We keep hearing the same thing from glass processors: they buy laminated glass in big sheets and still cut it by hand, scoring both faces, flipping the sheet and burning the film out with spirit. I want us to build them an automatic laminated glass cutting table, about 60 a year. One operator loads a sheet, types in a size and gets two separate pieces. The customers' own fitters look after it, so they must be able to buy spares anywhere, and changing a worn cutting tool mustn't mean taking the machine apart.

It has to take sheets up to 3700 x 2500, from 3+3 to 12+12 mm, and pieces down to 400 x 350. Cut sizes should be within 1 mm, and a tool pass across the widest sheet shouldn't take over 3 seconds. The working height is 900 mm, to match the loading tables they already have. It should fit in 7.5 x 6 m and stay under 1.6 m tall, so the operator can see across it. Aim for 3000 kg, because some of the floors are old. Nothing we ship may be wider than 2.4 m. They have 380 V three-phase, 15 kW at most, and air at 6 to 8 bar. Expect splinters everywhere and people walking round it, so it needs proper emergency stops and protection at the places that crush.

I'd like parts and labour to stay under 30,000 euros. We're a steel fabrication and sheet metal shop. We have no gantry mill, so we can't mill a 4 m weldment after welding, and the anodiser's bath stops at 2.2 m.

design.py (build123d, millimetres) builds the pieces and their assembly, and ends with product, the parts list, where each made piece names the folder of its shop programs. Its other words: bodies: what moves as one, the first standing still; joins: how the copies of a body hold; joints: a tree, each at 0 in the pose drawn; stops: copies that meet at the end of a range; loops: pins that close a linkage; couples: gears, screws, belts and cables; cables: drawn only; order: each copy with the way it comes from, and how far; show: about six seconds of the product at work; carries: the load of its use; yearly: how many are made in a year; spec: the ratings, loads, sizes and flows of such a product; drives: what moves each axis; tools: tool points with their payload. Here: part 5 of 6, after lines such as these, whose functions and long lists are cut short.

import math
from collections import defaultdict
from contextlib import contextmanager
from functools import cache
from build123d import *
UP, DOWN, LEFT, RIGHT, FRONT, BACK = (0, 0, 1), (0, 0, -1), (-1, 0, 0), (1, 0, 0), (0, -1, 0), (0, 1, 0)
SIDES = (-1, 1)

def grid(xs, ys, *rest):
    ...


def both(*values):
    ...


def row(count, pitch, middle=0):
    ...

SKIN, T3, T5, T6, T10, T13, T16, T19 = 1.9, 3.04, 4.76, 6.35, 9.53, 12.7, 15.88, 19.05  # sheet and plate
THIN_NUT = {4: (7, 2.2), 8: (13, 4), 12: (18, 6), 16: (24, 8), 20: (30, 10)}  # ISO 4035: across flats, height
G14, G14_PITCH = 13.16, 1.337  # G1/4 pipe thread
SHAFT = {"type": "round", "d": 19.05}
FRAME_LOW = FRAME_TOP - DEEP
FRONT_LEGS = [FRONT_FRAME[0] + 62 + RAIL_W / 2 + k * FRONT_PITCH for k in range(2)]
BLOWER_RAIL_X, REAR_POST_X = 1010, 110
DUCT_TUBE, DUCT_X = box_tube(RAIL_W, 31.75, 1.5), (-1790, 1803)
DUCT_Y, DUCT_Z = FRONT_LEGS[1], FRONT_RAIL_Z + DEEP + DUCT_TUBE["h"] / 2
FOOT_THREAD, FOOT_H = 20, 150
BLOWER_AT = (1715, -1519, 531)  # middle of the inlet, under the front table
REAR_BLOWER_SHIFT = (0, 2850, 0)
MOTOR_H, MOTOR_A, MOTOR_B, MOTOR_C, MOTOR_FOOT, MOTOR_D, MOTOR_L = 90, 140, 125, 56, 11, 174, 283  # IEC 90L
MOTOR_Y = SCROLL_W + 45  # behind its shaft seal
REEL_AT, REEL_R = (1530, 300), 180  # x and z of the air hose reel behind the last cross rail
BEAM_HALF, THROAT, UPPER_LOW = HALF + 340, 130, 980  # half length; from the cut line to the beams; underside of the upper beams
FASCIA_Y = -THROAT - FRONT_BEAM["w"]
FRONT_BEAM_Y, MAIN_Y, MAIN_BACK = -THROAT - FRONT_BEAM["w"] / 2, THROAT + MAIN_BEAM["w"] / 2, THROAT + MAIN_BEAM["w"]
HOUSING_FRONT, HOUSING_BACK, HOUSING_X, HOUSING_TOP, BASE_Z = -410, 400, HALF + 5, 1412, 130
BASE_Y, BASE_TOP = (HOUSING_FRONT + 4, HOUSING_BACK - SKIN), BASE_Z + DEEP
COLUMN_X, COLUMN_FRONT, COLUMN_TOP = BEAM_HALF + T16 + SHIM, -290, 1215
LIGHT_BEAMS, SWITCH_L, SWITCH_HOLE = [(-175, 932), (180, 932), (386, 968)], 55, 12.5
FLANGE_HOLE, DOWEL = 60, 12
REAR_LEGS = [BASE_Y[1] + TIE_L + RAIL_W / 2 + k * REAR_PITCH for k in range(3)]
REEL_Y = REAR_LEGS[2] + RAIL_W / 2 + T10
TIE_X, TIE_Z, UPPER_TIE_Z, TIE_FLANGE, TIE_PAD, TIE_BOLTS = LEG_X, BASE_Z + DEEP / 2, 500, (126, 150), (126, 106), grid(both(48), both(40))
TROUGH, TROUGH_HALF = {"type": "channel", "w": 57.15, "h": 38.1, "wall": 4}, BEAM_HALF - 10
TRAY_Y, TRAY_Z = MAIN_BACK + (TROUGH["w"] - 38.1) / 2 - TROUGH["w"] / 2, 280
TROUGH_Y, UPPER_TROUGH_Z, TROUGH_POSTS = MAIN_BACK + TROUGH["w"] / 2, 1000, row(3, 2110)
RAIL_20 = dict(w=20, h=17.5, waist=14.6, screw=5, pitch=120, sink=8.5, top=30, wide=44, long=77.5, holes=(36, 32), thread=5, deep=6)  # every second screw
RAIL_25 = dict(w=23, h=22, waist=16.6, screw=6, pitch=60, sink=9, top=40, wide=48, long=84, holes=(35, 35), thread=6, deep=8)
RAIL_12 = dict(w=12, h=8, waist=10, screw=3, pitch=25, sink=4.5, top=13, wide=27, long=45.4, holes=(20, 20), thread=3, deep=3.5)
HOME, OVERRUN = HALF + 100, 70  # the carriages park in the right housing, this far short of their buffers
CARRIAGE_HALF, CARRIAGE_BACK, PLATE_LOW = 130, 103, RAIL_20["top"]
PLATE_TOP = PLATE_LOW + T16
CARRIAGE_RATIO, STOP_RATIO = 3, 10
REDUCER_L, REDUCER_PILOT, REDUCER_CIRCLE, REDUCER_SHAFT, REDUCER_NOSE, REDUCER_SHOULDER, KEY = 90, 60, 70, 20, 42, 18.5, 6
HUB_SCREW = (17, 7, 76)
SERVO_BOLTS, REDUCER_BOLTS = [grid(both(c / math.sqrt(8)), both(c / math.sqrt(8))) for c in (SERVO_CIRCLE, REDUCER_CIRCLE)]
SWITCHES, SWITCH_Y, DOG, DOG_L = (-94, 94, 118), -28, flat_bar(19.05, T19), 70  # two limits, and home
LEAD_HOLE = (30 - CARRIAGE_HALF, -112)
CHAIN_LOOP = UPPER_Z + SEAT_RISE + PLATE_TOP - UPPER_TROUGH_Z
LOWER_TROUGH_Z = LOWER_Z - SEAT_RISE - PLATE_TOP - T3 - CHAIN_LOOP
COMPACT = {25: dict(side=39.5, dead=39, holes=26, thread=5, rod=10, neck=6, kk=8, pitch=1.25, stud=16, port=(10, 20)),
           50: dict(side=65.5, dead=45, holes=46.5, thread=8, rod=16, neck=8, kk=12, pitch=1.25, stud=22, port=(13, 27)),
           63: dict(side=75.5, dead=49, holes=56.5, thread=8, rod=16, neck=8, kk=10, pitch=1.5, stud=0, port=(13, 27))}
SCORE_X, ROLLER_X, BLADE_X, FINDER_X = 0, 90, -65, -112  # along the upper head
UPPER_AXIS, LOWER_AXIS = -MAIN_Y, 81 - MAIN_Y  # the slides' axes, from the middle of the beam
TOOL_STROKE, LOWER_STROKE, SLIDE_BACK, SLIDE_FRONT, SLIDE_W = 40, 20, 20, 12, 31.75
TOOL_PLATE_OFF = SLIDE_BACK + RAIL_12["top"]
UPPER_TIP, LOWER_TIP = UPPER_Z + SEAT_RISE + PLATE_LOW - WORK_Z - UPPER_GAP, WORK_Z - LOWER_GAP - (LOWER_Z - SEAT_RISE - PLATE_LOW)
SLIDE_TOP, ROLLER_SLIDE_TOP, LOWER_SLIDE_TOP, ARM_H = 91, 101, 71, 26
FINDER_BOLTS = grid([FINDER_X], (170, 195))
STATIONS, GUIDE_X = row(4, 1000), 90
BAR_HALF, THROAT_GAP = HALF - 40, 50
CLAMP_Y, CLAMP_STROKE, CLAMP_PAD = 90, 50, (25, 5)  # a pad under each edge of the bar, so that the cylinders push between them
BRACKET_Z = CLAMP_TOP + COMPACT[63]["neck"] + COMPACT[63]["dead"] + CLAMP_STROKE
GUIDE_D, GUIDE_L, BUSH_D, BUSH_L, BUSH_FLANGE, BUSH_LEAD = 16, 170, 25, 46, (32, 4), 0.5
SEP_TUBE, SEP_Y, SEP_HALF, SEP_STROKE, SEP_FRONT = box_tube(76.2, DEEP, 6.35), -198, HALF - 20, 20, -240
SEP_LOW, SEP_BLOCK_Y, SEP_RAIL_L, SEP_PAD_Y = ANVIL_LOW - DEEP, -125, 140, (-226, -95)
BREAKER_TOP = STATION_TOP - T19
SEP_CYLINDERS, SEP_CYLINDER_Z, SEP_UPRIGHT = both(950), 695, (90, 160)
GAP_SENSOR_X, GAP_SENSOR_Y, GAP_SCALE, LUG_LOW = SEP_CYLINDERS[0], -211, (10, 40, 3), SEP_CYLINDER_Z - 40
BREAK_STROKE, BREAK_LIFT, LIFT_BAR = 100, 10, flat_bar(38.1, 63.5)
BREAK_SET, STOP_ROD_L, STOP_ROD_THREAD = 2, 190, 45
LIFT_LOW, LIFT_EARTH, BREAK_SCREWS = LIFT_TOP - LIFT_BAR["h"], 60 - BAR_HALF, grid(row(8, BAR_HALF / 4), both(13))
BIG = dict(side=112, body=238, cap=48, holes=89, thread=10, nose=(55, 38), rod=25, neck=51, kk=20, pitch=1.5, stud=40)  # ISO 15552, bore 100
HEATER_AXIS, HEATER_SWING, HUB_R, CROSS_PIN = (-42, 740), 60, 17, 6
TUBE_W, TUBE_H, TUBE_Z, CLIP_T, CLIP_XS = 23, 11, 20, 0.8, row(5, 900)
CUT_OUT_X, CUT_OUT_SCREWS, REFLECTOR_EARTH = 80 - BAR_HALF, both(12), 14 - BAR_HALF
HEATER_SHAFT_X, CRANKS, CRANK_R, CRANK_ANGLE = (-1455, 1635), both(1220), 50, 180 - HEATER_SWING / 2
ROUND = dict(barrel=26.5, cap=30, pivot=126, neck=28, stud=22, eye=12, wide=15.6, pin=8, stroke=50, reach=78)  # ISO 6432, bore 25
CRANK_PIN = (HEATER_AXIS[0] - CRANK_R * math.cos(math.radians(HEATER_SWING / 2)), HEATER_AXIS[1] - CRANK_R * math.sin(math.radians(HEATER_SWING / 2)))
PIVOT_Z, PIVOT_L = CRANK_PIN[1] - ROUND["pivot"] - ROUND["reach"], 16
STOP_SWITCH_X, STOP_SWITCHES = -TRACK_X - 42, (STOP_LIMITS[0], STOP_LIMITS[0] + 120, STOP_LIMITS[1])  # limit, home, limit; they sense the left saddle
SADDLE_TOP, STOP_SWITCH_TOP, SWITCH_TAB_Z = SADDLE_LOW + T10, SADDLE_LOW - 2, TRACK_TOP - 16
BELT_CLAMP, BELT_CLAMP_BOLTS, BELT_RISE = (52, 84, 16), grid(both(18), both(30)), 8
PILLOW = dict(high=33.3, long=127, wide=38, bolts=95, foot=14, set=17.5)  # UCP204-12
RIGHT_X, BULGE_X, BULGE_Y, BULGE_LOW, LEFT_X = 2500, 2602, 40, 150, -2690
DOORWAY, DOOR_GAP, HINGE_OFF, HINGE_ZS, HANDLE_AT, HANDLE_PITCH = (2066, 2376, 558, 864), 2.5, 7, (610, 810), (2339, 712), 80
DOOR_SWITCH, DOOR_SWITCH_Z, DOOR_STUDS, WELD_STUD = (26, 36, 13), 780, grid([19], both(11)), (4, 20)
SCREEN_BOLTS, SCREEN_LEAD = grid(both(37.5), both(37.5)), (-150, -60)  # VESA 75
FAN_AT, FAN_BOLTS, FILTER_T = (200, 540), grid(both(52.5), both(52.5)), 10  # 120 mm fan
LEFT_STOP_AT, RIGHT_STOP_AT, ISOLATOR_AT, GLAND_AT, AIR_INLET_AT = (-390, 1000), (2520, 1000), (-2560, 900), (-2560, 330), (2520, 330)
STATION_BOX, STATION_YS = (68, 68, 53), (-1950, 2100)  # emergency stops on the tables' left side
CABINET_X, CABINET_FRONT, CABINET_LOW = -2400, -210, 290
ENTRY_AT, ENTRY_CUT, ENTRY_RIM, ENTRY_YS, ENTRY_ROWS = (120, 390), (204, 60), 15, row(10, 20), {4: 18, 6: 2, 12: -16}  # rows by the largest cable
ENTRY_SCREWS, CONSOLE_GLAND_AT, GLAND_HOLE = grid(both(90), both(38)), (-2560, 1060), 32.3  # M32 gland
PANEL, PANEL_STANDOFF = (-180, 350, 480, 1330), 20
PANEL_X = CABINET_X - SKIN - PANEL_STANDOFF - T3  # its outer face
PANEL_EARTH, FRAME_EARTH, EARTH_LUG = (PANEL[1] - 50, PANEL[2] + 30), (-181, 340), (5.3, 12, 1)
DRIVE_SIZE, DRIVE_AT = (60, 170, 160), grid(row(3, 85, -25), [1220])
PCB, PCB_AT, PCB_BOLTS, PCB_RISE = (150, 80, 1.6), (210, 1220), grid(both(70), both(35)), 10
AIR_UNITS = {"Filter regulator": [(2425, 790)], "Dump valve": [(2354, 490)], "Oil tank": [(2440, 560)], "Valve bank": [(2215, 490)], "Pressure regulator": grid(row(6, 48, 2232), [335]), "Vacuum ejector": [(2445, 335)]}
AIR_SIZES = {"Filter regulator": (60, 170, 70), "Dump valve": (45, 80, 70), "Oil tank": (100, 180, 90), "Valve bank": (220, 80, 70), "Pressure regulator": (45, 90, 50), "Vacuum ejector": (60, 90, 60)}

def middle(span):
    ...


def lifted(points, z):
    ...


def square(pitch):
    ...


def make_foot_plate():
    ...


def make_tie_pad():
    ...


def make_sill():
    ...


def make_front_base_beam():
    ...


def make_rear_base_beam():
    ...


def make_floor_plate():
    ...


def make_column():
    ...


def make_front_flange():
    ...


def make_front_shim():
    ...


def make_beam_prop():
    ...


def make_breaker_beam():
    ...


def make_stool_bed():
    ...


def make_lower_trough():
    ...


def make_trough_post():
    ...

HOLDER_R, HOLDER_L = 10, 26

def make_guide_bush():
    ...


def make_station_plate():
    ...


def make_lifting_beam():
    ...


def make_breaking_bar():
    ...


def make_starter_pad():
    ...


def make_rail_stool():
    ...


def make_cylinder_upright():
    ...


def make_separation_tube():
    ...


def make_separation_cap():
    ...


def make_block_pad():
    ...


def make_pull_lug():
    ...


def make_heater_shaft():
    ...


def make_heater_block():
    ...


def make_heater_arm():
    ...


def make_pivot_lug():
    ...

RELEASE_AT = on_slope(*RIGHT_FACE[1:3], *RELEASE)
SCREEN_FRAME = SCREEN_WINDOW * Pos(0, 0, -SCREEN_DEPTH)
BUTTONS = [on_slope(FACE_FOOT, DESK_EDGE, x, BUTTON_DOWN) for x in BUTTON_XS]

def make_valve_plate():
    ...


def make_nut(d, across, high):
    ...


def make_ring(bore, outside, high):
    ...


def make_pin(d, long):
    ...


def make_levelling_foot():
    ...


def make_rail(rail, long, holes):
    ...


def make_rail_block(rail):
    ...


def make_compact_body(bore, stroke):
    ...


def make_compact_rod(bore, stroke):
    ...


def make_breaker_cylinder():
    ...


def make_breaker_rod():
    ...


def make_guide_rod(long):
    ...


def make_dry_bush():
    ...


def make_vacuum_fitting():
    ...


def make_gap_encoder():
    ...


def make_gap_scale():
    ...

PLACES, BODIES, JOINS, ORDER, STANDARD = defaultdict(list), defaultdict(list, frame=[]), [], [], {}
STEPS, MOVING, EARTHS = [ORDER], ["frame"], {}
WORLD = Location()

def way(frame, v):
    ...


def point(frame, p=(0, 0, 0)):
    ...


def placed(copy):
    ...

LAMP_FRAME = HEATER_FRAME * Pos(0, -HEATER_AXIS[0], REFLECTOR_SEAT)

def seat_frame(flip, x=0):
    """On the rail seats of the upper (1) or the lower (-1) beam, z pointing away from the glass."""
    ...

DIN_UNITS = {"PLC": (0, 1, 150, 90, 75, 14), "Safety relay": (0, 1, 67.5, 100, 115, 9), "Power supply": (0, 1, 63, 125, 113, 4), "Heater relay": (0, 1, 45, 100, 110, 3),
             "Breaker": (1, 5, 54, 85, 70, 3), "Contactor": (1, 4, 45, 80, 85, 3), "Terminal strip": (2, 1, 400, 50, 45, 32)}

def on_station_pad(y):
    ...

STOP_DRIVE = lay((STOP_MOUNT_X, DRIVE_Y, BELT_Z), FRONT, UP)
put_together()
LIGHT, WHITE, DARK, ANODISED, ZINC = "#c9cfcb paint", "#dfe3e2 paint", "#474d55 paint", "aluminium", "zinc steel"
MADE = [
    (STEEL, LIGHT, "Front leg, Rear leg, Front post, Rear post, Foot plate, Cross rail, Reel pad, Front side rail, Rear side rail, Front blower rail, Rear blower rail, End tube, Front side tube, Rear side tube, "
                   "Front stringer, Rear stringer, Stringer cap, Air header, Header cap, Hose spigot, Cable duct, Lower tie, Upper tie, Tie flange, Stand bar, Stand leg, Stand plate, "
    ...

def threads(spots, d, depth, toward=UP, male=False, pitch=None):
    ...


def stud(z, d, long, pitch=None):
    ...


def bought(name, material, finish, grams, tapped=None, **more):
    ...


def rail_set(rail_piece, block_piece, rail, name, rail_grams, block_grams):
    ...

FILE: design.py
def compact_set(role, bore, stroke, grams, valves="flow controls"):
    c, name = COMPACT[bore], f"compact air cylinder ISO 21287 {bore} x {stroke} with {valves} and two reed switches"
    top = c["dead"] + stroke + c["neck"]
    end = stud(top, c["kk"], c["stud"], c["pitch"]) if c["stud"] else threads([(0, 0, top)], c["kk"], 20, DOWN)
    return {f"{role} cylinder": bought(name, "aluminium", "aluminium", grams, threads(square(c["holes"]), c["thread"], 13.5)),
            f"{role} rod": bought(name, "stainless steel", "stainless steel", round(grams / 5), end)}


def reducer_set(ratio):
    name, piece = f"planetary reducer, frame 80, {ratio}:1, keyed 20 shaft, clamping input hub", f"Reducer {ratio} to 1"
    return {f"{piece} case": bought(name, "steel", "#2b2d30 paint", 1500, threads(REDUCER_BOLTS, 6, 12) + threads(lifted(SERVO_BOLTS, REDUCER_L), 6, 14, DOWN)),
            f"{piece} output": bought(name, "steel", "bright steel", 500, threads([(0, 0, -REDUCER_NOSE)], 6, 16)),
            f"{piece} input": bought(name, "steel", "bright steel", 200, threads([(HUB_SCREW[0], -1, HUB_SCREW[2])], 5, 15, FRONT))}


SERVO, RACK_SET = "AC servo motor 750 W 400 V, 2.4 N m, 3000 rpm, with 17-bit absolute encoder", "helical rack and pinion set, module 2, 20 teeth"
BLOWER, PILLOW_UNIT = "centrifugal blower with IEC 90L motor, 2.2 kW 380 V, 2870 rpm", "pillow block UCP204-12"
BIG_CYLINDER, ROUND_CYLINDER = "air cylinder ISO 15552 100 x 100 with pilot check valve and two reed switches", "round air cylinder ISO 6432 25 x 50 with rod eye ISO 8139 and two reed switches"
RESIN = "steel-filled epoxy resin for machine beds, poured"
HINGE, REEL, GREY = "concealed weld-on pin hinge", "air hose reel with 15 m of hose", "#b9bcc0 plastic"
RING_THREAD = stud(0, 22, -14, 1.5)
BOUGHT = {
    **rail_set("Carriage rail", "Carriage block", RAIL_20, "profile rail 20, 4620 long, with two carriages, 17.8 kN", 10200, 300),
    **rail_set("Stop rail", "Stop block", RAIL_20, "profile rail 20, 3720 long, with two carriages, 17.8 kN", 8220, 300),
    **rail_set("Separation rail", "Separation block", RAIL_25, "profile rail and carriage 25, 140 long, 26.5 kN", 450, 510),
    **rail_set("Slide rail", "Slide block", RAIL_12, "profile rail and carriage miniature 12, long, 100 long, 3.72 kN", 65, 54),
    **compact_set("Tool", 25, TOOL_STROKE, 260), **compact_set("Lower tool", 25, LOWER_STROKE, 200), **compact_set("Roller", 50, TOOL_STROKE, 680),
    **compact_set("Clamp", 63, CLAMP_STROKE, 930, "pilot check valve"), **compact_set("Separation", 63, SEP_STROKE, 690),
    **reducer_set(CARRIAGE_RATIO), **reducer_set(STOP_RATIO),
    "Servo motor": bought(SERVO, "aluminium", "black paint", 1900),
    "Servo rotor": bought(SERVO, "steel", "bright steel", 700),
    "Rack": bought(RACK_SET, "steel C45", "blackened steel", 6350),
    "Pinion": bought(RACK_SET, "steel C45", "blackened steel", 170),
    "Pinion washer": bought("shaft end washer 6.6 x 24 x 2", "steel", ZINC, 7),
    "Breaker cylinder": bought(BIG_CYLINDER, "aluminium", "aluminium", 4300, threads(square(BIG["holes"]), BIG["thread"], 18, DOWN)),
    "Breaker rod": bought(BIG_CYLINDER, "stainless steel", "chrome", 1500, stud(BIG["neck"], BIG["kk"], BIG["stud"], BIG["pitch"])),
    "Heater cylinder": bought(ROUND_CYLINDER, "stainless steel", "aluminium", 190),
    "Heater rod": bought(ROUND_CYLINDER, "stainless steel", "chrome", 180),
    "Guide rod": bought("hardened and ground shaft 16 h6 x 170, end tapped M10", "hardened shaft steel", "chrome", 255, threads([(0, 0, 0)], 10, 22)),
    "Stop rod": bought("hardened and ground shaft 16 h6 x 190, one end tapped M10, one threaded M16 x 1.5", "hardened shaft steel", "chrome", 280,
                       threads([(0, 0, 0)], 10, 22) + stud(STOP_ROD_L, GUIDE_D, -STOP_ROD_THREAD, 1.5)),
    "Rail bed": bought(RESIN, "resin", "#4a4d50 plastic", 870),
    "Rack bed": bought(RESIN, "resin", "#4a4d50 plastic", 740),
    "Stool bed": bought(RESIN, "resin", "#4a4d50 plastic", 32),
    "Dry bush": bought("flanged dry bush 19 x 22 x 18, PTFE-lined bronze", "bronze", "bronze", 15),
    "Roller bush": bought("wrapped composite bush 10 x 12 x 20", "mild steel strip with sintered bronze and PTFE lining", "tin-plated steel", 5),
    "Spring pin": bought("slotted spring pin ISO 8752 6 x 32", "spring steel", "blackened steel", 4),
    "Pivot screw": bought("shoulder screw ISO 7379 8 x 16, M6", "steel", "blackened steel", 13, stud(0, 6, -9)),
    "Crank screw": bought("shoulder screw ISO 7379 10 x 16, M8", "steel", "blackened steel", 22, stud(0, 8, -12)),
    "Eye washer": bought("thrust washer 10.2 x 16 x 0.8", "bronze", "bronze", 0.8),
    "Slide screw": bought("slotted pan head screw with shoulder DIN 923 M5 x 2.5", "stainless steel", "stainless steel", 3.5, stud(0, 5, -7)),
    "Idler bolt": bought("hexagon-head shoulder bolt 12 x 30, M10", "steel", "blackened steel", 52, stud(0, 10, -15)),
    "Heater tube": bought("gold-backed quartz infrared twin tube 23 x 11 x 3860, 380 V 7500 W", "quartz glass", "gold", 1050),
    "Cut-out": bought("ceramic bimetal thermal cut-out, 200 C, opens when hot, hand reset, 10 A", "steatite ceramic", "white ceramic", 8),
    "Tube clip": bought("spring clip for twin tube 23 x 11", "stainless steel", "stainless steel", 6, flexible=True),
    "Suction pad": bought("flat vacuum pad 180 x 55 with hollow G1/4 screw and flow valve", "aluminium with NBR lip", "black rubber", 310, stud(0, G14, -8, G14_PITCH)),
    "Vacuum fitting": bought("push-in fitting G1/4 for 10 tube", "brass", "nickel", 25, stud(0, G14, -8, G14_PITCH)),
    "Cutting head": bought("swivel cutting head with eccentric shank and 145 degree carbide wheel 5.6 x 1.08", "steel", "bright steel", 65),
    "Blade": bought("film blade 18 x 0.6", "tool steel", "bright steel", 3),
    "Proximity switch": bought("inductive proximity switch M12, 24 V PNP", "brass", "nickel", 30, stud(0, 12, SWITCH_L, 1)),
    "Light barrier": bought("single-beam safety light barrier M12, sender or receiver, 10 m, 24 V", "brass", "nickel", 30, stud(0, 12, SWITCH_L, 1)),
    "Edge finder": bought("fibre-optic edge sensor 24 V", "plastic", "black plastic", 20),
    "Gap encoder": bought("magnetic linear encoder 24 V, 0.01 resolution", "zinc", "black paint", 50),
    "Gap scale": bought("self-adhesive magnetic scale on a carrier, 10 x 40", "aluminium", "black paint", 4),
    "Carriage buffer": bought("rubber buffer 30 x 40, M8 stud", "rubber", "black rubber", 45, stud(0, 8, -12)),
    "Stop buffer": bought("rubber buffer 20 x 15, M6 stud", "rubber", "black rubber", 12, stud(0, 6, -9)),
    "Stop roller": bought("polyurethane stud roller 40 x 24, M10", "polyurethane on steel", "white plastic", 110, stud(0, 10, 20)),
    "Belt": bought("open timing belt HTD 8M, 20 wide, steel cords, 7816 long", "rubber", "black rubber", 850, flexible=True),
    "Belt clamp": bought("toothed clamp with screw tensioner for open HTD 8M belt, 20 wide", "aluminium", "aluminium", 170, threads(BELT_CLAMP_BOLTS, 5, BELT_CLAMP[2])),
    "Pulley": bought("timing pulley HTD 8M, 24 teeth, bore 3/4 inch", "steel", "blackened steel", 600),
    "Idler": bought("toothed idler HTD 8M, 24 teeth, on ball bearings, bore 12", "aluminium", "aluminium", 250),
    "Coupling": bought("backlash-free jaw coupling 55 x 78, 60 N m, 20 keyed to 3/4 inch pinned", "aluminium with polyurethane spider", "aluminium", 380),
    "Pillow block": bought(PILLOW_UNIT, "cast iron", "green paint", 590),
    "Pillow insert": bought(PILLOW_UNIT, "bearing steel 100Cr6", "bright steel", 72, threads([(PILLOW["set"], 0, SHAFT["d"] / 2)], 6, 4.5)),
    "Blower scroll": bought(BLOWER, "steel", "#a9a7a6 paint", 9500),
    "Blower guard": bought(BLOWER, "steel", "#55585c paint", 200),
    "Blower motor": bought(BLOWER, "aluminium", "#4a5058 paint", 13000),
    "Blower cowl": bought(BLOWER, "steel", "#a9a7a6 paint", 600),

    "Blower rotor": bought(BLOWER, "steel", "black paint", 7500),
    "Long air hose": bought("corrugated PVC air hose, 4 inch, 850 long", "PVC", "#1a4c96 plastic", 650, flexible=True),
    "Short air hose": bought("corrugated PVC air hose, 4 inch, 700 long", "PVC", "#1a4c96 plastic", 520, flexible=True),
    "Hose clip": bought("worm-drive hose clip 100 to 120", "stainless steel", "stainless steel", 35, flexible=True),
    "Duct bush": bought("edge bush for tube 88.9 x 31.75", "plastic", "black plastic", 8),
    "Reel drum": bought(REEL, "steel", "#23301f paint", 1500),
    "Reel hose": bought(REEL, "polyurethane", "#d8402e plastic", 2000),
    "Levelling foot": bought("levelling foot M20 x 120, base 80", "steel", "blackened steel", 750, stud(30, FOOT_THREAD, FOOT_H - 30)),
    "Hinge arm": bought(HINGE, "steel", DARK, 45),
    "Hinge sleeve": bought(HINGE, "steel", DARK, 18),
    "Door handle": bought("bow handle, 80 between M4 holes", "zinc", "chrome", 70, threads(grid(both(HANDLE_PITCH / 2), [0]), 4, 10)),
    "Door catch": bought("self-adhesive magnetic catch, 4 kg", "plastic", "black plastic", 30),
    "Door switch": bought("coded magnetic safety switch 26 x 36 x 13, 2 NC, 24 V, makes within 5 and breaks by 15", "plastic", "black plastic", 50),
    "Door magnet": bought("coded magnet 26 x 36 x 13 for the safety switch", "plastic", "black plastic", 25),
    "Weld stud": bought("flangeless weld stud M4 x 20, unplated", "steel", "bright steel", 2, stud(0, *WELD_STUD)),
    "Push button": bought("push button 22 mm, flush, 24 V", "plastic", "#8d9298 plastic", 40, RING_THREAD),
    "Emergency stop": bought("emergency stop button 22 mm, 40 head, twist release, 2 NC", "plastic", "red plastic", 60, RING_THREAD),
    "Stop station": bought("emergency stop button in a box 68 x 68, 40 head, twist release, 2 NC", "plastic", "yellow plastic", 180),
    "Isolator": bought("main isolator switch, 3 poles and earth terminal, 400 V 40 A", "plastic", "red plastic", 150, RING_THREAD),
    "Air coupling": bought("bulkhead quick coupling, half inch", "brass", "brass", 120, RING_THREAD),
    "Release valve": bought("push-button valve 3/2 for a 22 mm hole, spring return, push-in ends for 6 tube", "plastic", "blue plastic", 90, RING_THREAD),
    "Cable gland": bought("cable gland M32 with cord grip", "plastic", "black plastic", 35, stud(0, 32, -14, 1.5)),
    "Cable entry": bought("membrane cable entry plate, 30 ways", "plastic", GREY, 130),
    "Ring nut M22": bought("panel nut M22 x 1.5", "brass", "nickel", 6, threads([(0, 0, 0)], 22, 5, pitch=1.5)),
    "Ring nut M32": bought("panel nut M32 x 1.5", "brass", "nickel", 12, threads([(0, 0, 0)], 32, 5, pitch=1.5)),
    "Touch screen": bought("touch screen 17 inch, 24 V 20 W", "plastic and glass", "#1e2126 plastic", 2400, threads(SCREEN_BOLTS, 4, 10)),
    "Fan": bought("fan 120 x 25, 24 V 4 W", "plastic", "black plastic", 160, threads(FAN_BOLTS, 4, 25)),
    "Fan filter": bought("filter cassette with fleece mat for a 120 fan", "plastic", "black plastic", 60),
    "Earth lug": bought("serrated earth ring lug M5 for 6 mm2", "brass", "nickel", 0.8),
    "Panel spacer": bought("weld boss M8, 16 x 20", "steel", DARK, 23, threads([(0, 0, 0)], 8, PANEL_STANDOFF)),
    "Standoff": bought("hexagon standoff M3 x 10, male and female", "brass", "nickel", 2, stud(0, 3, -6) + threads([(0, 0, PCB_RISE)], 3, 7, DOWN)),
    "DIN rail": bought("DIN rail 35 x 7.5, 520 long", "steel", ZINC, 175),
    "PLC": bought("PLC with three pulse outputs, 40 in, 24 out, 6 analogue, 24 V, DIN clip", "plastic", "#3c4148 plastic", 700),
    "Safety relay": bought("modular two-channel safety relay 24 V with light barrier inputs and delayed contacts, DIN clip", "plastic", "yellow plastic", 480),
    "Power supply": bought("power supply 380 V to 24 V 10 A, DIN clip", "aluminium", "aluminium", 1000),
    "Heater relay": bought("solid-state relay 480 V 30 A with heat sink, DIN clip", "aluminium", "black plastic", 450),
    "Breaker": bought("motor-protecting circuit breaker, 3 poles, 400 V, 6 to 32 A, DIN clip", "plastic", "white plastic", 350),
    "Contactor": bought("contactor, 3 poles, 400 V 25 A, 24 V coil, DIN clip", "plastic", GREY, 400),
    "Terminal strip": bought("terminal strip, 32 ways, 41 A, DIN clip", "plastic", GREY, 600),
    "Servo drive": bought("servo drive 750 W 400 V, 9 A peak, with braking resistor, quick stop and safe torque off", "aluminium and plastic", "#2f3338 plastic", 1400),
    "Filter regulator": bought("air filter regulator G1/2 with gauge and pressure switch", "aluminium", GREY, 650),
    "Dump valve": bought("lockable soft-start and dump valve G1/2, 24 V 3 W, open to exhaust without current", "aluminium", GREY, 600),
    "Pressure regulator": bought("proportional pressure regulator 0 to 6 bar, 24 V", "aluminium", GREY, 300),
    "Vacuum ejector": bought("three-stage vacuum ejector, 600 l/min, with blow-off and 24 V vacuum switch", "plastic", "black plastic", 520),
    "Valve bank": bought("valve bank, nine 5/2 and one closed-centre 5/3 solenoid valves, 24 V 2 W a coil, with shuttle valves on the two ports that lift the clamps", "aluminium", "aluminium", 2200),
    "Oil tank": bought("pressurised cutting oil tank 1.5 litres with reducing valve and 24 V dosing valve", "aluminium", "aluminium", 900),
    "Large washer M4": bought("large or penny washer ISO7093 M4, 12 x 1, zinc steel", "mild steel", ZINC, 0.8),
    "Large washer M5": bought("large or penny washer ISO7093 M5, 15 x 1, zinc steel", "mild steel", ZINC, 1.2),
    "Washer M5": {"bought": "ISO7089 M5"},
    "Washer M10": {"bought": "ISO7089 M10"},
    "Dowel": {"bought": "ISO2338 12x35"},
    "Roller pin": {"bought": "ISO2338 10x40"},
    "Foot nut": {"bought": "ISO4035 M20"},
    "Rod nut M20": {"bought": "ISO4035 M20x1.5"},
    "Stop nut": {"bought": "ISO4035 M16x1.5"},
    "Rod nut M12": {"bought": "ISO4035 M12x1.25"},
    "Rod nut M8": {"bought": "ISO4035 M8"},
    "Switch nut": {"bought": "ISO4035 M12x1"},
    "Lock nut": {"bought": "ISO7040 M8"},
    "Nut M10": {"bought": "ISO4032 M10"},
    "Nut M5": {"bought": "ISO4032 M5"},
    "Nut M4": {"bought": "ISO4035 M4"},
}
PIECES = {**{name: {"folder": name.lower().replace(" ", "_"), "material": material, "finish": finish} for material, finish, names in MADE for name in names.split(", ")},
          **BOUGHT, **{piece: {"bought": name} for piece, name in STANDARD.items()}}
for name, tapped in {
    "Foot plate": threads([(0, 0, 0)], FOOT_THREAD, T19),
    "Lifting beam": threads(grid(STATIONS, [0], -LIFT_BAR["h"] / 2), BIG["kk"], BIG["stud"] - 6, UP, pitch=BIG["pitch"]),
    "Score slide": threads([(SLIDE_TOP, 0, 0)], 8, COMPACT[25]["stud"] - 3, RIGHT),
    "Blade slide": threads([(SLIDE_TOP, 0, 0)], 8, COMPACT[25]["stud"] - 3, RIGHT),
    "Lower slide": threads([(LOWER_SLIDE_TOP, 0, 0)], 8, COMPACT[25]["stud"] - 3, RIGHT),
    "Roller slide": threads([(ROLLER_SLIDE_TOP, 0, 0)], 12, COMPACT[50]["stud"] - 3, RIGHT, pitch=COMPACT[50]["pitch"]),
}.items():
    PIECES[name]["threads"] = tapped

# ================================================================ cables and tubes
# 380 V, 32 A: mains cord, gland, isolator, five breakers. Its earth, 4 mm2 throughout, goes to a stud in the cabinet, on to the panel, the hatch and both columns,
#   and from the columns to studs on the right housing, the tables, the lifting beam and the heater's reflector; motor cables carry their own.
# Four contactors, whose coils are fed through the safety relay, feed
#   Contactor-1: three servo drives, 9 A peak each; each has a motor cable (4 x 1.5) and an encoder cable to its servo
#   Contactor-2, -3: front and rear blower, 4.7 A each (4 x 1.5); a PLC output lies in each coil's circuit, and drops the cushion before a sheet is scored
#   Contactor-4: heater relay and heater tube, 20 A (one 4 mm2 glass-braided core to each end); the cut-out lies in its coil's circuit
#   Breaker-5: the power supply, past the contactors
# 24 V, 10 A from the power supply: PLC, safety relay, light barriers, touch screen, fan; through the safety relay, the dump valve and the valve board (1 A, fused at 2 A).
#   PLC outputs: pulses to the drives, blower contactors, heater relay, valve board, whose multicore feeds the valve bank; a second multicore sets the six regulators and the oil
#   PLC inputs: home and limit switches of all three servo axes, edge finder, reed switches, gap encoder, pressure and vacuum switches, push buttons
#   Safety relay: four emergency stops and the door switch in series on two channels, and three light beams. It opens the dump valve, drops blowers and heater and has the drives brake;
#   0.2 s later it opens Contactor-1 and the drives' safe torque off. Pilot checks and the closed centre hold clamps, breaker and separation beam where they are.
# Air, 6 to 8 bar: coupling, filter regulator, dump valve, then oil tank, hose reel, regulators and valve bank; two tubes to each set of cylinders.
#   Valves 0 to 9: front and rear clamp, breaker, separation (5/3, shut when the gap encoder reads the gap), heater, upper score, blade, roller, lower score, ejector and blow-off.
#   The release valve takes its air before the dump valve and lifts both clamps through the bank's shuttle valves; at rest, valves 0 and 1 vent the clamps' pressing side.
#   Regulators feed 0 and 1 together, 2, 3, 5, 7 and 8. The PLC sets them by the glass and the cut's length: the breaker to three quarters of the clamps' pressure at most,
#   so that it never lifts them, and the pull to less than the covered pads hold, 280 N each.
CABLES, PIERCED = [], defaultdict(int)
POWER, SERVO_LEAD, ENCODER, SIGNAL, EARTH, AIR = (10, "black rubber"), (8, "orange rubber"), (6, "black rubber"), (5, "grey rubber"), (4, "green rubber"), (6, "blue plastic")
MAINS, PANEL_WIRE, CONTROL_WIRE, HEATER_LEAD, FINE_AIR, CHAIN = (18, "black rubber"), (4, "black rubber"), (3, "blue rubber"), (6, "white rubber"), (4, "blue plastic"), (26, "black plastic")
MULTICORE, SENSOR_LEAD, CUT_OUT_LEAD, OIL, MAIN_AIR = (12, "black rubber"), (3, "grey rubber"), (3, "white rubber"), (4, "clear"), (10, "blue plastic")
WIRE_X, DROP_X, RISER_X, OVER_COLUMN = PANEL_X - DRIVE_SIZE[2] - 20, PANEL_X - DRIVE_SIZE[2] + 6, 15 - BEAM_HALF, COLUMN_TOP + 45
WINDOW_Y, WINDOW_Z, VALVE_FACE = 240, 420, COLUMN_FRONT - T5
REGULATED = (0, 2, 3, 5, 7, 8)
BREAKER_VALVE, BREAKER_AIR = 2, (8, "blue plastic")  # its four large cylinders have thicker tubes
CHAIN_ANCHOR = -50  # x of the drag chains' fixed ends


def lead(kind, *path):
    """A cable or tube through its corners, which are rounded; a fourth item names a body other than the frame."""
    d, finish = kind
    spots, bodies = [Vector(*tuple(p)[:3]) for p in path], [(*p, "frame")[3] for p in path]
    ways = [(b - a).normalized() for a, b in zip(spots, spots[1:])]
    through = [(bodies[0], spots[0], ways[0])]
    for body, spot, come, go in zip(bodies[1:], spots[1:], ways, ways[1:]):
        back = max(1, 3.1 * d * math.tan(math.radians(come.get_angle(go)) / 2))
        through += [(body, spot - come * back, come), (body, spot + go * back, go)]
    through.append((bodies[-1], spots[-1], ways[-1]))
    CABLES.append({"d": d, "finish": finish, "through": [[body, point(WORLD, p), way(WORLD, v)] for body, p, v in through]})


def riding(body, *path):
    return [(*p, body) for p in path]


def pole(copy, end, k=0):
    """A terminal of a unit on the DIN rails, at its top (1) or bottom (-1), and the corner in front of it."""
    _, _, w, h, d, poles = DIN_UNITS[copy.split("-")[0]]
    spot = point(placed(copy), (row(poles, w / poles)[k], end * 0.375 * h, 0.7 * d))
    return [spot, (WIRE_X, *spot[1:])]


def plug(drive, y, z):
    spot = (PANEL_X - DRIVE_SIZE[2], DRIVE_AT[drive][0] + y, DRIVE_AT[drive][1] + z)
    return [spot, (WIRE_X, *spot[1:])]


def board_pin(y, z):
    spot = (PANEL_X - PCB_RISE - 10, PCB_AT[0] + y, PCB_AT[1] + z)
    return [spot, (WIRE_X, *spot[1:])]


def lug(where, toward):
    """The rim of an earth lug."""
    return tuple(Vector(point(EARTHS[where], (0, 0, 2))) + Vector(toward) * EARTH_LUG[1] / 2)


def from_cabinet(kind, start, x=RISER_X):
    """Down the panel, through the next free membrane of the entry plate, and through the left column's window as far as x."""
    size = min(d for d in ENTRY_ROWS if d >= kind[0] and PIERCED[d] < len(ENTRY_YS))
    k = PIERCED[size]
    PIERCED[size] += 1
    drop, y, z = DROP_X + 3 * k, ENTRY_AT[0] + ENTRY_YS[k], ENTRY_AT[1] + ENTRY_ROWS[size]
    return [start, *([(drop, *start[1:])] if start[0] > DROP_X else []), (drop, start[1], z + 90), (drop, y, z), (x, y, z)]


def field(kind, start, *path, x=-2270):
    lead(kind, *from_cabinet(kind, start, x), *path)


def panel_wiring():
    (gland_x, gland_z), (isolator_x, isolator_z) = GLAND_AT, ISOLATOR_AT
    lead(MAINS, (gland_x, 900, 8), (gland_x, 520, 8), (gland_x, 520, gland_z), (gland_x, 305, gland_z), (gland_x, 305, isolator_z - 160), (gland_x, 345, isolator_z - 10))
    lead(PANEL_WIRE, (isolator_x, 355, isolator_z), (isolator_x, 300, isolator_z), (WIRE_X, 300, isolator_z + 20), *pole("Breaker-5", 1)[::-1])
    stud, panel_stud, hatch_stud = lug(("housing", -1), DOWN), lug("panel", DOWN), lug("hatch", DOWN)
    below = (stud[0], stud[1] - 20, stud[2] - 25)
    lead(EARTH, (isolator_x + 8, 355, isolator_z), (isolator_x + 8, 335, isolator_z), (stud[0], 335, isolator_z - 60), (stud[0], 335, stud[2] + 60), lug(("housing", -1), UP))  # from the cord's earth terminal
    lead(EARTH, stud, below, (panel_stud[0] - 20, panel_stud[1], below[2]), (panel_stud[0] - 20, panel_stud[1], panel_stud[2] - 15), panel_stud)
    lead(EARTH, panel_stud, (WIRE_X, panel_stud[1], 460), (WIRE_X - 20, hatch_stud[1], 400), (hatch_stud[0] + 15, hatch_stud[1], 470), hatch_stud)  # long enough to set the hatch down
    for k in range(1, 5):
        lead(PANEL_WIRE, *pole(f"Breaker-{k + 1}", 1, 1), *pole(f"Breaker-{k}", 1, 1)[::-1])
        lead(PANEL_WIRE, *pole(f"Breaker-{k}", -1, 1), *pole(f"Contactor-{k}", 1, 1)[::-1])
        lead(CONTROL_WIRE, *pole("Safety relay-1", -1, k), *pole(f"Contactor-{k}", 1)[::-1])
    for k in (2, 3):
        lead(CONTROL_WIRE, *pole("PLC-1", -1, 2 + k), *pole(f"Contactor-{k}", 1, 2)[::-1])
    for k in range(3):
        lead(PANEL_WIRE, *pole("Contactor-1", -1, k), *plug(k, 14, 20)[::-1])
        lead(CONTROL_WIRE, *pole("PLC-1", 1, 4 * k), *plug(k, -14, 10)[::-1])
        lead(CONTROL_WIRE, *pole("Safety relay-1", 1, k), *plug(k, -14, 35)[::-1])
    lead(PANEL_WIRE, *pole("Breaker-5", -1), *pole("Power supply-1", -1)[::-1])
    lead(PANEL_WIRE, *pole("Contactor-4", -1), *pole("Heater relay-1", 1)[::-1])
    for a, b in ((pole("Power supply-1", 1, 0), pole("PLC-1", 1, 13)), (pole("Power supply-1", 1, 1), pole("Safety relay-1", 1, 8)), (pole("Safety relay-1", 1, 4), board_pin(55, 30)),
                 (pole("PLC-1", 1, 2), board_pin(-20, 30)), (pole("PLC-1", 1, 6), pole("Heater relay-1", 1, 2)), (pole("PLC-1", -1, 7), pole("Terminal strip-1", 1, 16))):
        lead(CONTROL_WIRE, *a, *b[::-1])
    for k, y in zip((2, 3), row(2, 8, FAN_AT[0])):
        lead(CONTROL_WIRE, *pole("Power supply-1", -1, k), (LEFT_X + 16, y, FAN_AT[1] + 80), (LEFT_X + 16, y, FAN_AT[1] + 60))

    def to_console(start, u, v, *path):
        x, z = CONSOLE_GLAND_AT[0] + u, CONSOLE_GLAND_AT[1] + v
        lead(SIGNAL, *start, (x, CABINET_FRONT + 50, z), (x, CABINET_FRONT - 62, z), *path)

    to_console(pole("PLC-1", 1, 1), 0, 4, point(SCREEN_FRAME, (*SCREEN_LEAD, -30)), point(SCREEN_FRAME, (*SCREEN_LEAD, 0)))
    first, last = (point(place, (0, 0, -47)) for place in (BUTTONS[0], BUTTONS[-1]))
    to_console(pole("PLC-1", -1, 12), 4, -3, (first[0] - 60, *first[1:]), last)
    to_console(pole("Safety relay-1", -1), -4, -3, (LEFT_X + 90, *LEFT_STOP_AT), (LEFT_X + 45, *LEFT_STOP_AT))


def from_drive(drive, y, z):
    return (DROP_X, DRIVE_AT[drive][0] + y, DRIVE_AT[drive][1] + z)


def in_tray(k, *xs):
    """Over the tray's rim at the first x, along its floor, and over the rim again at the last."""
    y, low, s = TRAY_Y + row(5, 9)[k % 5], TRAY_Z + 10 + 8 * (k // 5), 1 if xs[1] > xs[0] else -1
    return [(xs[0], y, TRAY_Z + 65), (xs[0] + s * 90, y, low), (xs[1] - s * 90, y, low), (xs[1], y, TRAY_Z + 65)]


def valve_x(valve):
    return row(10, 21, AIR_UNITS["Valve bank"][0][0])[valve]


def valve_port(valve, port):
    """From a port of the valve bank down to the window in its plate."""
    out = VALVE_FACE - AIR_SIZES["Valve bank"][2]
    reach, drop = ((25, 34), 5) if valve == BREAKER_VALVE else ((22, 34), 0)
    x, y, z = valve_x(valve), out - reach[port], AIR_UNITS["Valve bank"][0][1] - 25 + 20 * port
    return [(x, out, z), (x, y, z), (x, y, WINDOW_Z - drop - 10 * port)]


def on_unit(piece, side, k=0, u=0, out=25):
    """A point on an air unit's left, right, top or bottom face, u along it."""
    (x, z), (w, h, _) = AIR_UNITS[piece][k], AIR_SIZES[piece]
    return Vector(x + side[0] * w / 2 + u * abs(side[2]), VALVE_FACE - out, z + side[2] * h / 2 + u * abs(side[0]))


def carriage_leads(side, flip, drive, trough_z, cylinders):
    body, seats = f"{side} carriage", point(seat_frame(flip))[2]
    low = trough_z + TROUGH["wall"] + CHAIN[0] / 2
    high, top = low + CHAIN_LOOP - TROUGH["wall"] - CHAIN[0], seats + flip * PLATE_TOP
    over, axis, lanes = top + flip * 45, MAIN_Y + (UPPER_AXIS if flip > 0 else LOWER_AXIS), iter(row(10, 9, 30))
    across_plate = [(HOME - 75, MAIN_BACK - 20, over), (HOME - 75, MAIN_Y - 80, over)]

    def chain(dy=0, dz=0):
        turn = HOME + 25 + (high - low) / 2
        return [(CHAIN_ANCHOR, TROUGH_Y + dy, low + dz), *riding(body, (turn, TROUGH_Y + dy, low + dz), (turn, TROUGH_Y + dy, high - dz), (HOME - 25, TROUGH_Y + dy, high - dz))]

    def to_trough(dy, dz):
        """The upper carriage's leads rise between the beams, past the end of its travel."""
        y, lane = TROUGH_Y + dy, next(lanes)
        if flip > 0:
            return [(RISER_X, lane, 470), (RISER_X, lane, OVER_COLUMN + dz), (RISER_X, y, OVER_COLUMN + dz), (RISER_X, y, low + dz)]
        return [(-2290, 310, 440), (-2290, 310, low + 65), (-2200, y, low + 65), (-2100, y, low + dz)]

    def run(kind, feed, dy, dz, *tail):
        lead(kind, *feed, *to_trough(dy, dz), *chain(dy, dz), *riding(body, (HOME - 75, TROUGH_Y + dy, high - dz), *tail))

    def from_tray(k):
        return [*in_tray(k, 2090, -2110), (-2270, WINDOW_Y + 30, 345)]

    def through_plate(u, v, z):
        """The lower carriage's tubes rise behind the station plates, and come forward above them."""
        x, y = HOME - LEAD_HOLE[0] + u, MAIN_Y + LEAD_HOLE[1] + v
        return [(x, y, over), (x, y, z)]

    lead(CHAIN, *chain())
    for kind, start, dy, rise in ((SERVO_LEAD, from_drive(drive, 14, -70), -7, 57), (ENCODER, from_drive(drive, -14, -65), 1, 93)):
        z = top + flip * (REDUCER_L + rise)
        run(kind, from_cabinet(kind, start), dy, -3, (HOME - 75, MAIN_BACK - 20, over), (HOME - 75, MAIN_Y + 47, z), (HOME - 12, MAIN_Y + 47, z))
    switch_top, switches = seats + flip * (T19 - T13 + 2 + SWITCH_L), [HOME + x for x in SWITCHES]
    run(SIGNAL, from_cabinet(SIGNAL, pole("PLC-1", -1, drive)[0]), 8, -3, (HOME - 75, MAIN_BACK - 20, over + flip * 10), (switches[0], MAIN_Y + SWITCH_Y, over), (switches[0], MAIN_Y + SWITCH_Y, switch_top))
    for a, b in zip(switches, switches[1:]):
        lead(SENSOR_LEAD, *riding(body, *[(x, MAIN_Y + SWITCH_Y - away, z) for x, away, z in ((a, 0, switch_top), (a, 0, over), (a, 25, over), (b, 25, over), (b, 0, over), (b, 0, switch_top))]))
    for k, (valve, x, bore, stroke, port) in enumerate((*cylinder, port) for cylinder in cylinders for port in (0, 1)):
        c, feed = COMPACT[bore], valve_port(valve, port)
        feed += [(feed[-1][0], WINDOW_Y, feed[-1][2]), *from_tray(5 + k + 3 * (1 - flip))]
        out, r, z = c["side"] / 2 + c["port"][1] - 6, c["port"][0] / 2, seats + flip * (PLATE_LOW - (c["dead"] + stroke - 7 if port else 7))
        if x == ROLLER_X:
            down = [(HOME + x + out, -22 - 6 * port, level) for level in (over, z)] + [(HOME + x + out, -r, z)]
        elif flip > 0:
            u = HOME + x + 20 + 6 * port
            down = [(u, -45, over), (u, -45, z), (HOME + x + r, -out, z)]
        else:
            down = [*through_plate(3 - 6 * port, -3, z + 6), (HOME + 60, axis - out, z), (HOME + x + r, axis - out, z)]
        run(FINE_AIR, feed, 4 * (k % 4) - 6, 4 + 4 * (k // 4), *across_plate, *down)
    if flip > 0:
        finder = (HOME + FINDER_X, TOOL_PLATE_OFF - 6, seats + PLATE_LOW - middle([d for _, d in FINDER_BOLTS]) - 29)
        lead(SENSOR_LEAD, *riding(body, (switches[0], MAIN_Y + SWITCH_Y, switch_top), (switches[0], MAIN_Y + SWITCH_Y, over), (finder[0], -45, over), (finder[0], -45, top - 40),
                                   (finder[0] - 16, finder[1], top - 110), (finder[0] - 16, finder[1], finder[2] + 5), (finder[0] - 3, finder[1], finder[2] + 5)))
    oil, wheel = on_unit("Oil tank", DOWN, u=4 * flip - 20, out=45), seats + flip * (PLATE_LOW - (UPPER_TIP if flip > 0 else LOWER_TIP) + 26)
    feed = [oil, (oil.X, oil.Y, WINDOW_Z), (oil.X, 100, WINDOW_Z), (2270, 100, WINDOW_Z), (2200, WINDOW_Y, 380), *from_tray(13 + (flip > 0))]
    x = HOME - 32 * flip
    down = [(x, -45, over), (x, -45, top - 40), (x, 0, top - 130)] if flip > 0 else [*through_plate(0, 4, top + 40), (x, 45, top + 110), (x, 45, wheel - 20)]
    run(OIL, feed, 6, 8, *across_plate, *down, (x, 0, wheel), (HOME - flip * HOLDER_R, 0, wheel, f"{side} score"))


def table_wiring():
    for k, (kind, start, rise) in enumerate(((SERVO_LEAD, from_drive(2, 14, -70), 57), (ENCODER, from_drive(2, -14, -65), 93))):
        x, socket = 14 * k - 1853, point(STOP_DRIVE, (12, 47, REDUCER_L + rise))
        field(kind, start, (x, WINDOW_Y - 50, 370), (x, REAR_LEGS[0], 275), (x, REAR_LEGS[2] + 100, 275), (x, REAR_LEGS[2] + 100, 720),
              (socket[0], REAR_LEGS[2] + 100, 720), (socket[0], REAR_LEGS[2] + 180, socket[2]), socket)
    tails = [(STOP_SWITCH_X, y, STOP_SWITCH_TOP - SWITCH_L) for y in STOP_SWITCHES]
    field(SIGNAL, pole("PLC-1", -1, 2)[0], (STOP_SWITCH_X, WINDOW_Y, 390), (*tails[0][:2], 390), tails[0])
    for a, b in zip(tails, tails[1:]):
        lead(SENSOR_LEAD, a, (*a[:2], FRAME_LOW + 6), (*b[:2], FRAME_LOW + 6), b)
    box = Vector(BLOWER_AT) + Vector(45, MOTOR_Y + 90, MOTOR_D / 2 + 25)  # the motor's terminal box
    to_duct = lambda y: [(-1850, 100 + y, 370), (-1850, -463 + y, 340), (-1845, DUCT_Y + y, DUCT_Z + 70), (-1845, DUCT_Y + y, DUCT_Z), (DUCT_X[1] + 34, DUCT_Y + y, DUCT_Z)]
    field(POWER, pole("Contactor-2", -1)[0], *to_duct(-20), (1835, -634, DUCT_Z), (1840, -708, 150), (1875, -1005, 150), (1888, -1095, 270), (1888, box.Y, 430), (1888, box.Y, box.Z), box)
    box += Vector(REAR_BLOWER_SHIFT) + Vector(-90, 0, 0)
    field(POWER, pole("Contactor-3", -1)[0], *in_tray(0, -2070, 1095), (1165, REAR_LEGS[0] - 100, 345), (1095, REAR_LEGS[0] + 100, 270), (BLOWER_RAIL_X, 900, 270),
          (BLOWER_RAIL_X, box.Y, 270), (BLOWER_RAIL_X, box.Y, box.Z), box)
    # The valves' multicore comes through the front table's duct and loops up its right rear leg.
    bank = on_unit("Valve bank", LEFT, out=40)
    field(MULTICORE, board_pin(0, -30)[0], *to_duct(10), (1850, -678, 228), (2072, -708, 214), (1898, -626, 372), (1845, -606, 400), (1832, -460, 400), (1832, -200, 400),
          (2065, -200, 375), (2065, bank.Y, 375), (2065, bank.Y, bank.Z), bank)
    for k, (s, y, leg) in enumerate(zip(SIDES, STATION_YS, (FRONT_LEGS[1], REAR_LEGS[0]))):
        box, under = point(on_station_pad(y), (0, -STATION_BOX[1] / 2, 30)), FRAME_LOW - 5
        field(SIGNAL, pole("Safety relay-1", -1, 5 + k)[0], (-1830, 140, 385), (-1830, leg + s * 110, 385), (-1968, leg + s * 200, under), (-1968, y, under), (box[0], y, under), box)
    for where, s, t in (("front table", -1, -1), (("rear table", -1), -1, 1), (("rear table", 1), 1, 1)):
        outward_x = math.copysign(1, point(EARTHS[where])[0] - s * TIE_X)
        end, x = Vector(lug(where, (outward_x, 0, 0))), s * (TIE_X - 20)
        over_base = [(x, BASE_Y[1] - 110, BASE_TOP + 10), (x, BASE_Y[1] - 15, BASE_TOP + 10), (x, BASE_Y[1] + 10, 290)] if t > 0 else [(x, FRAME_EARTH[0], 290), (x, BASE_Y[0], 290)]
        lead(EARTH, *from_column(s), *over_base, (end.X + outward_x * 10, end.Y + t * 30, 290), end + Vector(outward_x * 10, t * 30, 0), end)


def from_column(s):
    start = lug(("column", s), DOWN)
    return [start, (s * (BEAM_HALF - 20), start[1], start[2] - 30)]


def bridge_wiring():
    left, right, stud = from_column(-1), from_column(1), lug(("housing", 1), DOWN)
    start, corner, _, *entry = from_cabinet(EARTH, lug("panel", FRONT))
    lead(EARTH, start, corner, *entry, *left[::-1])
    lead(EARTH, *left, (-2250, WINDOW_Y, 345), *in_tray(4, -2070, 2070), (2250, WINDOW_Y, 345), *right[::-1])
    lead(EARTH, *right, (right[1][0], 300, 370), (stud[0], 300, 370), (stud[0], stud[1] - 20, stud[2] - 25), stud)
    lead(EARTH, *left, (LIFT_EARTH + 40, 0, 380), (LIFT_EARTH + 40, 0, 520), *riding("breaking bar", (LIFT_EARTH + 40, 0, LIFT_LOW - 25), lug("lifting beam", RIGHT)))
    for k, s in enumerate(SIDES):
        end, x = point(LAMP_FRAME, (s * (BAR_HALF - 30), 0, TUBE_Z)), s * (BAR_HALF + 40)
        field(HEATER_LEAD, pole("Heater relay-1", -1, k)[0], *(in_tray(1, -2070, 1910) if s > 0 else []), (x, HEATER_AXIS[0], 370), (x, HEATER_AXIS[0], 640), *riding("heater", (x, *HEATER_AXIS), (x, *end[1:]), end))
    # The cut-out's leads leave its tabs sideways, on flag receptacles, and so pass over the breaking bar.
    for k, (kind, start, end, off) in enumerate(((EARTH, left, (REFLECTOR_EARTH - 6, 0, -2), (-4, 0, -14)),
                                                 (CUT_OUT_LEAD, from_cabinet(CUT_OUT_LEAD, pole("Contactor-4", 1, 2)[0], -2270), (CUT_OUT_X - 5, -3, -18), (0, -13, 0)),
                                                 (CUT_OUT_LEAD, from_cabinet(CUT_OUT_LEAD, pole("Terminal strip-1", -1, 22)[0], -2270), (CUT_OUT_X + 5, -3, -18), (0, -19, 0)))):
        x, corner = -BAR_HALF - 30 + 6 * k, Vector(end) + Vector(off)
        lead(kind, *start, (x, HEATER_AXIS[0], 370), (x, HEATER_AXIS[0], 640),
             *riding("heater", (x, *HEATER_AXIS), point(LAMP_FRAME, (x, corner.Y, corner.Z)), point(LAMP_FRAME, corner), point(LAMP_FRAME, end)))
    y, z = GAP_SENSOR_Y, BREAKER_TOP + 9
    field(SIGNAL, pole("Terminal strip-1", -1, 10)[0], (GAP_SENSOR_X, 100, 370), (GAP_SENSOR_X, y - 40, 370), (GAP_SENSOR_X, y - 40, z), (GAP_SENSOR_X, y - 9, z))
    # Reed switches, on the left cylinder of each set.
    half, barrel, level = COMPACT[63]["side"] / 2, CRANKS[0] + (T16 + PIVOT_L - ROUND["barrel"]) / 2, BRACKET_Z + 24
    for k, tail in enumerate((
            [(-1600, 30, 370), (-1600, 0, 500), (STATIONS[0] - BIG["side"] / 2 + 2, 0, 500)],
            [(-1260, 60, 370), (-1260, CRANK_PIN[0], 590), (barrel, CRANK_PIN[0], 590, "left heater cylinder")],
            [(-1020, 80, 370), (-1020, -105, 400), (-1020, -105, 641), (-1020, -165, 641), (SEP_CYLINDERS[0], -165, 641), (SEP_CYLINDERS[0], -165, SEP_CYLINDER_Z - half)],
            *[[(RISER_X, s * 90, 450), (RISER_X, s * 90, level), (-2250, s * 124, level), (-1610, s * 124, level), (-1610, s * 110, BRACKET_Z - 50), (STATIONS[0] - half, s * 110, BRACKET_Z - 50)] for s in SIDES])):
        field(SENSOR_LEAD, pole("Terminal strip-1", -1, 24 + k)[0], *tail)
    # The light barriers' senders and receivers, each side on one lead.
    for k, s in enumerate(SIDES):
        back = COLUMN_X + T19 + THIN_NUT[12][1] + 2
        tails, level = [[(s * back, y, z), (s * (back + 11), y, z)] for y, z in LIGHT_BEAMS], LIGHT_BEAMS[1][1]
        way_over = [*in_tray(2, -2070, 2070), (2250, WINDOW_Y, 345)] if s > 0 else []
        field(SENSOR_LEAD, pole("Safety relay-1", 1, 5 + k)[0], *way_over, (-s * RISER_X, -40, 450), (-s * RISER_X, -40, level), (s * (back + 11), -40, level), *tails[0][::-1])
        for a, b in zip(tails, tails[1:]):
            lead(SENSOR_LEAD, *a, *b[::-1])
    x, z = RIGHT_STOP_AT
    field(SIGNAL, pole("Safety relay-1", -1, 7)[0], *in_tray(2, -2070, 2070), (2250, WINDOW_Y, 345), (x, WINDOW_Y, 345), (x, WINDOW_Y, z), (x, 320, z), (x, HOUSING_BACK - 45, z))
    # The door switch lies in series with that button; its lead follows the side wall, over the valve plate.
    top, wall, z = point(placed("Door switch-1"), (DOOR_SWITCH[0] / 2, -DOOR_SWITCH[1] / 2, DOOR_SWITCH[2] / 2)), RIGHT_X - 20, z + 6
    lead(SIGNAL, (x, HOUSING_BACK - 45, z), (x, 200, z), (wall, 100, z), (wall, -310, z), (top[0], -385, 890), (*top[:2], top[2] + 40), top)


def valve_wiring():
    dump = on_unit("Dump valve", DOWN, u=-14, out=16)
    field(SIGNAL, pole("Safety relay-1", -1, 8)[0], *in_tray(4, -2070, 2070), (2200, WINDOW_Y, 345), (2319, 0, 405), (2319, dump.Y, 405), (dump.X, dump.Y, 425), dump)
    units = [*[("Pressure regulator", k) for k in range(len(REGULATED))], ("Vacuum ejector", 0)]
    plugs = [[on_unit(piece, DOWN, k, u, 18) for u in (-12, 12)] for piece, k in units]
    first, low = plugs[0][0], plugs[0][0].Z - 20
    field(SIGNAL, pole("Terminal strip-1", -1, 20)[0], *in_tray(3, -2070, 2070), (2070, WINDOW_Y - 40, 345), (2066, -250, low), (2066, first.Y, low), (first.X, first.Y, low), first)
    for (_, a), (b, _) in zip(plugs, plugs[1:]):
        lead(SENSOR_LEAD, a, (a.X, a.Y, low), (b.X, b.Y, low), b)
    for u in (18, 24):  # the dosing valve's two leads
        lead(SENSOR_LEAD, on_unit("Vacuum ejector", UP, 0, u, 18), on_unit("Oil tank", DOWN, 0, u + 5, 18))
    start, end = on_unit("Vacuum ejector", UP, 0, -20, 18), on_unit("Filter regulator", LEFT, 0, 8, 18)
    x = middle((on_unit("Dump valve", RIGHT).X, on_unit("Oil tank", LEFT).X))
    lead(SENSOR_LEAD, start, (x, start.Y, WINDOW_Z), (x, start.Y, 700), (x - 8, end.Y, end.Z), end)  # pressure switch


def air_line(valve, port, feed, tips, out, lane):
    """One tube from the valve bank to the nearest cylinder, and on from tee to tee."""
    stubs = [[tip, (*(Vector(tip[:3]) + Vector(out)), *tip[3:]), (tip[0] + out[0], *lane)] for tip in tips[::-1]]
    start, kind = valve_port(valve, port), BREAKER_AIR if valve == BREAKER_VALVE else AIR
    lead(kind, *start, *feed(start[-1]), *stubs[0][::-1])
    for a, b in zip(stubs, stubs[1:]):
        lead(kind, *a, *b[::-1])

def air_supply():
    (x, z), behind, y = AIR_INLET_AT, middle((COLUMN_FRONT, FASCIA_Y)), VALVE_FACE - 30
    inlet, outlet, dump = on_unit("Filter regulator", RIGHT, 0, 22, 30), on_unit("Filter regulator", LEFT, 0, 22, 30), on_unit("Dump valve", UP, out=30)
    lead(MAIN_AIR, (x, HOUSING_BACK - 30, z), (x, 200, z), (2487, 100, z), (2487, behind, z), (2487, behind, 930), (2487, y, 930), (2487, y, inlet.Z), inlet)
    lead(MAIN_AIR, outlet, (dump.X, y, outlet.Z), dump)
    lead(MAIN_AIR, on_unit("Dump valve", LEFT), on_unit("Valve bank", RIGHT))
    lead(AIR, on_unit("Dump valve", RIGHT, 0, 20, 40), on_unit("Oil tank", LEFT, 0, -50, 40))
    lead(AIR, on_unit("Dump valve", DOWN, u=13, out=30), on_unit("Pressure regulator", UP, -1, 0, 30))
    feed, lift = on_unit("Filter regulator", LEFT, 0, 38, 15), on_unit("Valve bank", UP, 0, -94.5, 15)
    fed, lifting = [Vector(*point(RELEASE_AT, (u, -9, -35))) for u in (5, -5)]  # the release valve's two ends
    lead(AIR, feed, (fed.X, feed.Y, feed.Z), fed)
    lead(AIR, lifting, (lifting.X, lift.Y, lift.Z + 20), (lift.X, lift.Y, lift.Z + 20), lift)
    _, high, deep = AIR_SIZES["Pressure regulator"]
    ports = [Vector(x, VALVE_FACE - deep, z - high / 4) for x, z in AIR_UNITS["Pressure regulator"]]
    for a, b in zip(ports, ports[1:]):
        lead(AIR, a, a + Vector(0, -20, 0), b + Vector(0, -20, 0), b)
    for k, valve in enumerate(REGULATED):  # to the valve's own supply
        lead(AIR, on_unit("Pressure regulator", UP, k, -14, 30), (valve_x(valve) + 10.5, y, on_unit("Valve bank", DOWN).Z))
    (x, z), (_, high, deep) = AIR_UNITS["Vacuum ejector"][0], AIR_SIZES["Vacuum ejector"]
    for port in (0, 1):
        start, corner, _ = valve_port(9, port)
        lead(AIR, start, corner, (x + 6 * port - 3, corner[1], z + high / 4), (x + 6 * port - 3, VALVE_FACE - deep, z + high / 4))
    z -= high / 4
    lead(MAIN_AIR, (x, VALVE_FACE - deep, z), (x, VALVE_FACE - deep - 34, z), (2040, VALVE_FACE - deep - 34, z), (2040, behind, z), (2040, behind, 690), (2040, SEP_Y, 690), (SEP_HALF - 60, SEP_Y, 690),
         (SEP_HALF - 60, SEP_Y, SEP_LOW - 16, "separation beam"))
    start = on_unit("Valve bank", DOWN, u=-104, out=20)
    lead(AIR, start, (start.X, start.Y, 405), (start.X, 150, 405), (1853, WINDOW_Y, 350), (1853, REAR_LEGS[0] - 80, 350), (1853, REAR_LEGS[0] + 100, 270), (1853, REAR_LEGS[2] - 200, 270),
         (REEL_AT[0], REAR_LEGS[2] - 100, REEL_AT[1]), (REEL_AT[0], REEL_Y, REEL_AT[1]))


def air_tubes():
    reach, behind = COMPACT[63]["side"] / 2 + COMPACT[63]["port"][1], middle((COLUMN_FRONT, FASCIA_Y))
    for port in (0, 1):
        for valve, s in enumerate(SIDES):
            lane, riser = (s * 118, BRACKET_Z + 34 + 8 * port), 2312 + 7 * port + 14 * valve
            air_line(valve, port, lambda p: [(p[0], behind, p[2]), (riser, behind, p[2] + 40), (riser, behind, 1260), (riser, lane[0], 1260), (riser, *lane)],
                     [(u - reach, s * CLAMP_Y, BRACKET_Z - (92 if port else 7)) for u in STATIONS], (-22 - 12 * port, 0, 0), lane)
        for valve, tips, out, lane in (
                (BREAKER_VALVE, [(u, -11 - BIG["side"] / 2, BREAKER_TOP - (BIG["body"] - 24 if port else 24)) for u in STATIONS], (0, -40 + 12 * port, 0), (-107 + 12 * port, 360)),
                (3, [(u + reach, -THROAT - (62 if port else 7), SEP_CYLINDER_Z) for u in SEP_CYLINDERS], (40 - 12 * port, 0, 0), (FASCIA_Y - 25, 660 - 8 * port)),
                (4, [(u + (T16 + PIVOT_L) / 2, CRANK_PIN[0] + 25, PIVOT_Z + (117.5 if port else 20.5), f"{side} heater cylinder") for u, side in zip(CRANKS, ("left", "right"))], (0, 25 + 10 * port, 0), (-35 + 10 * port, 380))):
            via = (lambda p: [(p[0], -200, p[2]), (1830, -200, p[2]), (1830, lane[0], p[2]), (1830, *lane)]) if valve == 3 else (lambda p: [(p[0], lane[0], p[2]), (1900, *lane)])
            air_line(valve, port, via, tips, out, lane)


panel_wiring()
carriage_leads("upper", 1, 0, UPPER_TROUGH_Z, [(5, SCORE_X, 25, TOOL_STROKE), (6, BLADE_X, 25, TOOL_STROKE), (7, ROLLER_X, 50, TOOL_STROKE)])
carriage_leads("lower", -1, 1, LOWER_TROUGH_Z, [(8, SCORE_X, 25, LOWER_STROKE)])
table_wiring()
bridge_wiring()
valve_wiring()
air_supply()
air_tubes()


def copies(piece, shape):
    return [place * shape for place in PLACES[piece]]


if __name__ == "__main__":
    assembly = Compound(children=[
        *copies("Front base beam", make_front_base_beam()),  # Front base beam
        *copies("Rear base beam", make_rear_base_beam()),  # Rear base beam
        *copies("Tie pad", make_tie_pad()),  # Tie pad
        *copies("Sill", make_sill()),  # Sill
        *copies("Floor plate", make_floor_plate()),  # Floor plate
        *copies("Foot plate", make_foot_plate()),  # Foot plate
        *copies("Column", make_column()),  # Column
        *copies("Valve plate", make_valve_plate()),  # Valve plate
        *copies("Trough post", make_trough_post()),  # Trough post
        *copies("Lower trough", make_lower_trough()),  # Lower trough
        *copies("Foot nut", make_nut(20, *THIN_NUT[20])),  # Foot nut
        *copies("Levelling foot", make_levelling_foot()),  # Levelling foot
        *copies("Breaker beam", make_breaker_beam()),  # Breaker beam
        *copies("Front flange", make_front_flange()),  # Front flange
        *copies("Beam prop", make_beam_prop()),  # Beam prop
        *copies("Station plate", make_station_plate()),  # Station plate
        *copies("Rail stool", make_rail_stool()),  # Rail stool
        *copies("Cylinder upright", make_cylinder_upright()),  # Cylinder upright
        *copies("Pivot lug", make_pivot_lug()),  # Pivot lug
        *copies("Guide bush", make_guide_bush()),  # Guide bush
        *copies("Stool bed", make_stool_bed()),  # Stool bed
        *copies("Front shim", make_front_shim()),  # Front shim
        *copies("Dowel", make_pin(DOWEL, 35)),  # Dowel
        *copies("Breaker cylinder", make_breaker_cylinder()),  # Breaker cylinder
        *copies("Breaker rod", make_breaker_rod()),  # Breaker rod
        *copies("Rod nut M20", make_nut(20, *THIN_NUT[20])),  # Rod nut M20
        *copies("Lifting beam", make_lifting_beam()),  # Lifting beam
        *copies("Stop rod", make_guide_rod(STOP_ROD_L)),  # Stop rod
        *copies("Earth lug", make_ring(*EARTH_LUG)),  # Earth lug
        *copies("Breaking bar", make_breaking_bar()),  # Breaking bar
        *copies("Starter pad", make_starter_pad()),  # Starter pad
        *copies("Stop nut", make_nut(16, *THIN_NUT[16])),  # Stop nut
        *copies("Separation rail", make_rail(RAIL_25, SEP_RAIL_L, 3)),  # Separation rail
        *copies("Gap encoder", make_gap_encoder()),  # Gap encoder
        *copies("Separation cylinder", make_compact_body(63, SEP_STROKE)),  # Separation cylinder
        *copies("Separation rod", make_compact_rod(63, SEP_STROKE)),  # Separation rod
        *copies("Separation block", make_rail_block(RAIL_25)),  # Separation block
        *copies("Separation tube", make_separation_tube()),  # Separation tube
        *copies("Separation cap", make_separation_cap()),  # Separation cap
        *copies("Block pad", make_block_pad()),  # Block pad
        *copies("Pull lug", make_pull_lug()),  # Pull lug
        *copies("Vacuum fitting", make_vacuum_fitting()),  # Vacuum fitting
        *copies("Gap scale", make_gap_scale()),  # Gap scale
        *copies("Heater shaft", make_heater_shaft()),  # Heater shaft
        *copies("Heater block", make_heater_block()),  # Heater block
        *copies("Dry bush", make_dry_bush()),  # Dry bush
        *copies("Heater arm", make_heater_arm()),  # Heater arm
        *copies("Spring pin", make_pin(CROSS_PIN, 32)),  # Spring pin
